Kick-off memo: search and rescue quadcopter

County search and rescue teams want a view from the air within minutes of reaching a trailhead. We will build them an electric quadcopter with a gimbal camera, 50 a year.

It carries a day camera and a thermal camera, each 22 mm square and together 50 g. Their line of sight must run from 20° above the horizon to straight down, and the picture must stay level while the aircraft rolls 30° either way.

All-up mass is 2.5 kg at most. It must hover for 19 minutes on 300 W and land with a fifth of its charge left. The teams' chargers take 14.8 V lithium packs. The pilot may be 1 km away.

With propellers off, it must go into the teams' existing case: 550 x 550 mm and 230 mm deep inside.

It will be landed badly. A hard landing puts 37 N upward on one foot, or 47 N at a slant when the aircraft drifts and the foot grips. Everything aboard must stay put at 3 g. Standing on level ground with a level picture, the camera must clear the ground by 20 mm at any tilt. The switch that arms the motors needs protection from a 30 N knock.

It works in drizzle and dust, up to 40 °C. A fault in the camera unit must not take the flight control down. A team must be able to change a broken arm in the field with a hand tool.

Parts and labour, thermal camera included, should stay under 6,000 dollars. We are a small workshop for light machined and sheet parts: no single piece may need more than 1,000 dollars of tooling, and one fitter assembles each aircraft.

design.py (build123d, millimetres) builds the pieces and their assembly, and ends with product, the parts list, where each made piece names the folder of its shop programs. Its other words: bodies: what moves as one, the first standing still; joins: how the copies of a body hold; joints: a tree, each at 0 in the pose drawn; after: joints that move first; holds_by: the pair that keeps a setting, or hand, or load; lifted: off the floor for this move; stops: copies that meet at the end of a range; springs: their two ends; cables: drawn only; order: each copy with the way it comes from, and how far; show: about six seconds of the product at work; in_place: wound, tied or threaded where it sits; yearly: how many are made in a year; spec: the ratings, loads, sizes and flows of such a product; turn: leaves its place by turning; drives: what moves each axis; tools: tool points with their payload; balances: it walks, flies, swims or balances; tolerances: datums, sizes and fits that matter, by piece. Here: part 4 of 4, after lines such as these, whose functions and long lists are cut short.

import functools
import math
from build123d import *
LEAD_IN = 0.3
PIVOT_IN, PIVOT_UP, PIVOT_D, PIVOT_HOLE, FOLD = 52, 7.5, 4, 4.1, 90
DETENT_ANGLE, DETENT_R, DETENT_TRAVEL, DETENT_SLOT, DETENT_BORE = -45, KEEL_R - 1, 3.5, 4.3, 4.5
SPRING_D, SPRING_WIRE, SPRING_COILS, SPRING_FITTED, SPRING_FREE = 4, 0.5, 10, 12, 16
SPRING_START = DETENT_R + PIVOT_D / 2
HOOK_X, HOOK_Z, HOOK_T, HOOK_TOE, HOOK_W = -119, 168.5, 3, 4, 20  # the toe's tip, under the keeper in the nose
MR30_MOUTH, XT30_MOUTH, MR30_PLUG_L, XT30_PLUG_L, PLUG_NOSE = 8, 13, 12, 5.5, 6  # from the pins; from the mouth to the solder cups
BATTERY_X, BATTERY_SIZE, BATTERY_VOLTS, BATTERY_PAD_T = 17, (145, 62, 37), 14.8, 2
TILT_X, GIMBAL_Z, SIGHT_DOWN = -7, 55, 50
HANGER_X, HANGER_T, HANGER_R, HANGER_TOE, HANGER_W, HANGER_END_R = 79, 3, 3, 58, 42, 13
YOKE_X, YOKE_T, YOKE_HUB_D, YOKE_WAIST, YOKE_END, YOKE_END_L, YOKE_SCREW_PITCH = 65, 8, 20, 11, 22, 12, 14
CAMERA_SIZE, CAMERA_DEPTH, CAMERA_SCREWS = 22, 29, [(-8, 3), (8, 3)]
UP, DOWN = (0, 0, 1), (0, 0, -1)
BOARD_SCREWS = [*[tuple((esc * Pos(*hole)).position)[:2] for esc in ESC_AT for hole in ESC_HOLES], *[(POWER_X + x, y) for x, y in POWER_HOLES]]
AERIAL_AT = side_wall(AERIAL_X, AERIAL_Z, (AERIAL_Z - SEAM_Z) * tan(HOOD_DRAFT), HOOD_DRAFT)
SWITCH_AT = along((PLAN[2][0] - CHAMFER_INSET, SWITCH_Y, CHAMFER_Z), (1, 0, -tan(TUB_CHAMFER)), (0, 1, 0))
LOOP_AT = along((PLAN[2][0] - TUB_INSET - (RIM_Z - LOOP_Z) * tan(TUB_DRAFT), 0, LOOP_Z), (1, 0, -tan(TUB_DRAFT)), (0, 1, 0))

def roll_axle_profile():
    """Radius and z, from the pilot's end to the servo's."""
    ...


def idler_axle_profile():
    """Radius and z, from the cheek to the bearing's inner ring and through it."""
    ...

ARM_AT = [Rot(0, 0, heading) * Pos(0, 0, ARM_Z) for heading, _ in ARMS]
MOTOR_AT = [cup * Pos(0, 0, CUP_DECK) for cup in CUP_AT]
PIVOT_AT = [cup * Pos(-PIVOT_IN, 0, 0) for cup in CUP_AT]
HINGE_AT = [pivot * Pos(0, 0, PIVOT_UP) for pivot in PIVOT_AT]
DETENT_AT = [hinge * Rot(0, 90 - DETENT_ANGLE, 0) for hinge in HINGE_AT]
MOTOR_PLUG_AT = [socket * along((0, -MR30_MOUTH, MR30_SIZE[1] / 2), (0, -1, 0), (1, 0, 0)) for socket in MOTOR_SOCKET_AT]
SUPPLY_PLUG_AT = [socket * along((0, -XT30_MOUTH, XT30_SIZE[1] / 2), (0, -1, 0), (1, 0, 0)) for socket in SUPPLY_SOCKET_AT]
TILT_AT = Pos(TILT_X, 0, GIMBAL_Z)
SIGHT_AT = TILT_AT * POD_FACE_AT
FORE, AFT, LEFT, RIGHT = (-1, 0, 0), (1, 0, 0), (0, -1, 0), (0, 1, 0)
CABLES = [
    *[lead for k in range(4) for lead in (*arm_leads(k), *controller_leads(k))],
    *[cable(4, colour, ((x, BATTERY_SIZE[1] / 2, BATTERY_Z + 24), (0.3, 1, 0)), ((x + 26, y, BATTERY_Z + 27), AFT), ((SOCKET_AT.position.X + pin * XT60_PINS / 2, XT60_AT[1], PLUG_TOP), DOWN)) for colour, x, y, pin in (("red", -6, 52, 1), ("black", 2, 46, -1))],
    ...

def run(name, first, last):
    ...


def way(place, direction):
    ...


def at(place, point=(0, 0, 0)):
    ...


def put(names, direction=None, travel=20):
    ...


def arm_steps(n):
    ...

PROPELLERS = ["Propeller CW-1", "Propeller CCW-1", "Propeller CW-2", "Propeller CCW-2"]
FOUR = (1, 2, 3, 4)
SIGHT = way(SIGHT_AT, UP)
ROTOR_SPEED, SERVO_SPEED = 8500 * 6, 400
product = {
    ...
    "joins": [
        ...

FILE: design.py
        ["Rim seal-1", "Lower shell-1", "glue"], ["Vent grille-1", "Lower shell-1", "glue"], ["Grommet-1", "Lower shell-1", "snap"], ["Pod grommet-1", "Pod lid-1", "snap"],
        ["Payload plug-1", "Payload socket-1", "press"],  # held by the plug's own latch, which isn't drawn
        *[[f"Gap pad-{n}", "Heat spreader-1", "glue"] for n in FOUR],  # they cling by their own tack, and the boards squeeze them
        ["Battery plug-1", "Battery socket-1", "press"],  # gripped by its sprung contacts, and pulled out by hand
        *[[f"{kind} plug-{n}", f"{kind} socket-{n}", "press"] for kind in ("Motor", "Supply") for n in FOUR],  # likewise
        *[[f"{kind} socket-{n}", f"Speed controller-{n}", "solder"] for kind in ("Motor", "Supply") for n in FOUR],
        ["Battery socket-1", "Power board-1", "solder"], ["Battery pad-1", "Battery tray-1", "glue"], ["Cable tie-1", "Frame post-2", "tie"],
        *[[strap, piece, "tie"] for strap in run("Battery strap", 1, 2) for piece in ("Battery-1", "Deck-1")],  # closed by hook and loop
        *[[f"Roll bearing outer ring-{n}", "Roll yoke-1", "press"] for n in (1, 2)],
        ["Idler bearing outer ring-1", "Idler side plate-1", "press"], ["Circlip-1", "Roll axle-1", "snap"],
        ["Idler bearing inner ring-1", "Idler axle-1", "glue"],  # medium-strength retaining compound, with activator on the bare journal
        *[[f"Servo horn-{n}", f"Servo output-{n}", "press"] for n in (1, 2)],  # pushed onto the spline, whose teeth carry the torque, and held by its screw
        ["Day window-1", "Pod shell-1", "glue"], ["Thermal window-1", "Pod shell-1", "glue"], ["Pod sensor-1", "Camera bracket-1", "glue"],
    ],
    "joints": [
        *[{"name": f"rotor {n}", "type": "hinge", "on": "frame", "moves": f"rotor {n}", "at": at(MOTOR_AT[n - 1]), "axis": DOWN if n % 2 else UP} for n in FOUR],
        *[{"name": f"leg {n}", "type": "hinge", "on": "frame", "moves": f"leg {n}", "at": at(HINGE_AT[n - 1]), "axis": way(HINGE_AT[n - 1], RIGHT), "range": [0, FOLD], "lifted": True,
           "after": {f"detent {n}": DETENT_TRAVEL}, "holds_by": [f"Lock pin-{n}", f"Knuckle-{n}"]} for n in FOUR],
        *[{"name": f"detent {n}", "type": "slide", "on": f"leg {n}", "moves": f"detent {n}", "at": at(DETENT_AT[n - 1], (0, 0, DETENT_R)), "axis": way(DETENT_AT[n - 1], UP), "range": [0, DETENT_TRAVEL]} for n in FOUR],
        {"name": "roll", "type": "hinge", "on": "frame", "moves": "roll frame", "at": [YOKE_X + YOKE_T / 2, 0, GIMBAL_Z], "axis": AFT, "range": [-30, 30]},
        {"name": "tilt", "type": "hinge", "on": "roll frame", "moves": "cradle", "at": at(TILT_AT), "axis": RIGHT, "range": [SIGHT_DOWN - 90, SIGHT_DOWN + 20]},
    ],
    "stops": [*[{"joint": f"leg {n}", "at": end, "between": [f"Leg-{n}", f"Knuckle-{n}"]} for n in FOUR for end in (0, FOLD)],
              *[{"joint": f"detent {n}", "at": end, "between": [f"Lock pin-{n}", f"Leg-{n}"]} for n in FOUR for end in (0, DETENT_TRAVEL)]],
    "springs": [{"copy": f"Detent spring-{n}", "from": [f"detent {n}", at(DETENT_AT[n - 1], (0, 0, SPRING_START))], "to": [f"leg {n}", at(DETENT_AT[n - 1], (0, 0, SPRING_START + SPRING_FITTED))]} for n in FOUR],
    "drives": [  # a rotor takes 0.087 N m for 5.6 N at 6000 rpm, and 0.175 N m for 11.3 N at 8500 rpm: full thrust is twice the weight
        *[{"joint": f"rotor {n}", "by": [f"Motor stator-{n}", f"Motor magnet ring-{n}"], "rated": 0.12, "peak": 0.2, "speed": ROTOR_SPEED} for n in FOUR],
        *[{"joint": joint, "by": [f"Servo case-{n}", f"Servo output-{n}"], "rated": 0.06, "peak": 0.18, "speed": SERVO_SPEED} for n, joint in ((1, "roll"), (2, "tilt"))],
    ],
    "tools": [{"on": "Pod shell-1", "at": at(SIGHT_AT, (0, 0, CAMERA_DEPTH / 2)), "payload_kg": 0.05}],
    "tolerances": {name: {"features": [{"at": [r, 0, z - 2 * LEAD_IN], "size": "js7"}]} for name, (r, z) in (("Roll axle", (roll_axle_profile()[-2][0], HANGER_X - YOKE_X)), ("Idler axle", idler_axle_profile()[-2]))},
    "cables": CABLES,
    "order": [
        *[step for n in FOUR for step in arm_steps(n)],
        {"group": "left pan", "steps": [put("Left pan-1"), put(run("Insert", 1, 2), UP)]},
        {"group": "right pan", "steps": [put("Right pan-1"), put(run("Insert", 3, 4), UP)]},
        {"group": "lower shell", "steps": [
            put("Lower shell-1"), put(["Vent grille-1", "Grommet-1", "Payload socket-1"], DOWN), put(["Socket nut-1", "Nose keeper-1"], UP), put("Rim seal-1", UP),
            {"group": "guard", "steps": [put("Guard loop-1"), put(run("Nut M3", 1, 2), way(LOOP_AT, DOWN))]}, put("@guard", way(LOOP_AT, UP)), put("Guard backing-1", way(LOOP_AT, DOWN), 10), put(run("Guard locknut", 1, 2), way(LOOP_AT, DOWN), 10),
            put("Arming switch-1", way(SWITCH_AT, DOWN), 30), put("Switch nut-1", way(SWITCH_AT, UP)),
            {"group": "lower guard", "steps": [put("Guard loop-2"), put(run("Nut M3", 3, 4), way(SWITCH_AT, DOWN))]}, put("@lower guard", way(SWITCH_AT, UP)),
            put(run("Guard washer", 1, 2), way(SWITCH_AT, DOWN), 10), put(run("Guard locknut", 3, 4), way(SWITCH_AT, DOWN), 10)]},
        *[{"group": f"controller {n}", "steps": [put(f"Speed controller-{n}"), put([f"Motor socket-{n}", f"Supply socket-{n}"], UP)]} for n in FOUR],
        {"group": "power board", "steps": [put("Power board-1"), put("Battery socket-1", UP)]},
        {"group": "power stage", "steps": [
            put("Heat spreader-1"), put(run("Board standoff", 1, len(BOARD_SCREWS)), DOWN), put(run("Gap pad", 1, 4), UP),
            *[put(f"@controller {n}", UP) for n in FOUR], put("@power board", UP), put(run("Screw M2.5x5", 1, len(BOARD_SCREWS)), UP),
            *[put(f"Supply plug-{n}", way(SUPPLY_PLUG_AT[n - 1], UP), PLUG_NOSE + 0.4) for n in FOUR]]},
        {"group": "tray", "steps": [put("Battery tray-1"), put(run("Clinch stud", 1, 4), UP), put("Battery pad-1", UP)]},
        {"group": "deck", "steps": [
            put("Deck-1"), put(["@tray"], UP), put([*run("Soft mount", 1, 4), *run("Shelf post", 1, 2), "Radio modem-1"], UP), put([*run("Locknut M3", 1, 4), *run("Screw M3x5", 1, 4), *run("Screw M3x6", 1, 2), *run("Shelf screw", 1, 2)], DOWN),
            put("Flight controller-1", UP, 30), put(run("Screw M3x5", 5, 8), UP)]},
        {"group": "shelf", "steps": [put("Receiver shelf-1"), put("Satellite receiver-1", UP)]},
        {"group": "upper shell", "steps": [put("Upper shell-1"), put("Aerial jack-1", way(AERIAL_AT, DOWN)), put("Aerial nut-1", way(AERIAL_AT, UP)),
                                          put(["Nose hook-1", *run("Screw retainer", 1, 2)], DOWN, 70)]},
        {"group": "cameras", "steps": [put("Camera bracket-1"), put(["Day camera-1", "Thermal camera-1"], way(SIGHT_AT, DOWN)), put([*run("Screw M2x5", 3, 6), "Pod sensor-1"], SIGHT)]},
        {"group": "pod", "steps": [
            put("Pod shell-1"), put(["Day window-1", "Thermal window-1"], way(SIGHT_AT, DOWN)), put("@cameras", SIGHT, 50), put(run("Tapping screw", 1, 2), SIGHT),
            {"group": "lid", "steps": [put("Pod lid-1"), put("Pod grommet-1", UP)]}, put("@lid", UP, 30), put("Tapping screw-3", LEFT), put("Tapping screw-4", RIGHT)]},
        {"group": "drive cheek", "steps": [
            put("Drive cheek-1"), put("Servo horn-2", LEFT), put([*run("Screw M2x5", 1, 2), *run("Cradle bar", 1, 2), "Cradle post-1"], RIGHT), put(run("Screw M3x8", 3, 5), LEFT)]},
        {"group": "idler cheek", "steps": [put("Idler cheek-1"), put("Idler axle-1", RIGHT), put("Screw M3x8-8", LEFT)]},
        {"group": "roll drive", "steps": [
            put("Roll servo plate-1"), put(["Servo case-1", "Servo output-1"], FORE, 30), put(run("Screw M2x8", 1, 2), FORE), put(run("Locknut M2", 1, 2), AFT),
            put("Servo horn-1", AFT), put("Horn screw-1", AFT), put("Roll coupler-1", AFT), put(run("Coupler screw", 1, 2), AFT)]},
        {"group": "tilt drive", "steps": [
            put("Servo side plate-1"), put(["Servo case-2", "Servo output-2"], RIGHT, 30), put(run("Screw M2x8", 3, 4), LEFT), put(run("Locknut M2", 3, 4), RIGHT),
            put("@drive cheek", RIGHT), put("Horn screw-2", RIGHT), put("@idler cheek", RIGHT), put("Trim weight-1", RIGHT), put([*run("Screw M3x8", 6, 7), "Screw M3x12-1"], RIGHT)]},
        {"group": "idler", "steps": [put("Idler side plate-1"), put(["Idler bearing outer ring-1", "Idler bearing inner ring-1"], LEFT)]},
        {"group": "gimbal", "steps": [
            put("Roll yoke-1"), put(["Roll bearing outer ring-2", "Roll bearing inner ring-2"], AFT),
            put(["Roll bearing outer ring-1", "Roll bearing inner ring-1"], FORE), put("Roll axle-1", AFT),  # the bearings are pressed in by their flanges, and the axle slides through them
            put("Shim-1", FORE, 10), put("Circlip-1", FORE, 10), put(run("Servo post", 1, 2), FORE), put(run("Screw M3x14", 1, 2), AFT),
            put("@roll drive", FORE), put(run("Screw M3x6", 5, 6), FORE),
            put("Side stiffener-2", RIGHT), put(run("Frame post", 1, 2), FORE, 30), put("@idler", RIGHT), put(run("Screw M3x10", 7, 10), RIGHT),
            put("Side stiffener-1", LEFT), put("@tilt drive", LEFT, 110), put(run("Screw M3x10", 3, 6), LEFT), {"put": ["Cable tie-1"], "in_place": "tied"},
            put("@pod", DOWN, 50), put(run("Screw M2x8", 5, 8), DOWN),
            {"group": "hanger", "steps": [put("Hanger-1"), put("Damper plate-1", UP), put(run("Screw M3x10", 1, 2), DOWN), put(run("Locknut M3", 5, 6), UP)]},
            put("@hanger", AFT), put(run("Washer M3", 1, 2), AFT), put(run("Screw M3x8", 1, 2), AFT)]},

        *[{"group": f"clamp {n}", "steps": [put(f"Arm clamp-{2 * n - 1}"), put(f"Arm dowel-{n}", UP)]} for n in FOUR],
        {"group": "bottom plate", "steps": [put("Hub bottom plate-1"), put(run("Damper", 1, 4), DOWN), put(run("Anti-drop pin", 1, 4), UP, 30), put("Status lamp-1", DOWN)]},

        put("Hub top plate-1"), *[step for n in FOUR for step in (put(f"@clamp {n}", DOWN), put(run("Hub screw", 4 * n - 3, 4 * n - 2), UP), put(f"Arm clamp-{2 * n}", DOWN), put(run("Hub screw", 4 * n - 1, 4 * n), UP))],
        put("@bottom plate", DOWN), put("Hub gusset-1", DOWN), put(run("Clamp screw", 1, 16), DOWN),
        *[put(f"@arm {n}", way(ARM_AT[n - 1], AFT), 50) for n in FOUR],  # each is pinched by two of the clamp screws, and comes out the same way, plug and all
        put(["Video transmitter-1", "Command receiver-1"], DOWN), put("@left pan", DOWN, 30), put("@right pan", DOWN, 30), put(["Left fairing-1", "Right fairing-1"], UP),
        put("@lower shell", UP, 40), put("@power stage", UP, 40), *[put(f"Motor plug-{n}", way(MOTOR_PLUG_AT[n - 1], UP), 8) for n in FOUR],
        put(run("Deck stud", 1, 4), UP, 40), put(run("Deck standoff", 1, 4), UP, 40), put("@deck", UP, 30), put([*run("Screw M3x6", 3, 4), *run("Roof post", 1, 2)], UP),
        put("@shelf", UP), put(run("Shelf screw", 3, 4), UP),  # once the flight controller's plugs are in
        put("@gimbal", DOWN, 30), put(run("Anti-drop washer", 1, 4), FORE, 10), {"put": ["Payload plug-1"], "path": [[0, 0, -22], [40, 0, -22]]},  # from the tail, under the lower guard loop
        put("Battery-1", UP, 60),
        *[{"put": [name], "in_place": "threaded"} for name in run("Battery strap", 1, 2)],  # they lie open in the deck's slots before the deck goes in, and are closed here
        put("Battery plug-1", UP), {"put": ["@upper shell"], "turn": {"at": [HOOK_X, 0, HOOK_Z], "axis": LEFT, "angle": 5}, "path": [[-HOOK_TOE - 1, 0, 0], [0, 0, 80]]},
        put(run("Sealing washer", 1, 2), UP), put(run("Thumb screw", 1, 2), UP, 25), put("Aerial-1", way(AERIAL_AT, UP), 8),
        put(PROPELLERS, UP), put(run("Propeller washer", 1, 4), UP), put(run("Propeller nut", 1, 4), UP),
    ],
    "show": [
        {"move": {**{f"rotor {n}": 720 * (k + 1) for n in FOUR}, **pose}, "seconds": 1.2, "steady": True}
        for k, pose in enumerate([{"tilt": 70}, {"tilt": 20, "roll": 25}, {"tilt": -40, "roll": -25}, {"tilt": 10, "roll": 0}, {"tilt": 0}])
    ],
    "spec": {
        "grams": 2280,
        "volts": BATTERY_VOLTS, "watts": 300, "run_hours": 0.32,  # hovering, with a fifth of the charge in reserve
        "loads": [
            {"on": "Motor cup-2", "newtons": 11.5, "way": UP},  # a rotor's full thrust
            {"on": "Foot pad-2", "newtons": 37, "way": UP},  # a hard landing: 3 N m on the leg's stop
            {"on": "Foot pad-3", "newtons": 47, "way": way(PIVOT_AT[2], (-0.8, 0, 1))},  # the same with drift, the pad gripping: 1.2 N m, or 50 N, on the lock pin
            {"on": "Battery-1", "newtons": 21, "way": DOWN},  # 3 g
            {"on": "Guard loop-1", "newtons": 30, "way": UP},  # a knock
            {"on": "Guard loop-2", "newtons": 30, "way": UP},  # the same from below
        ],
    },
}
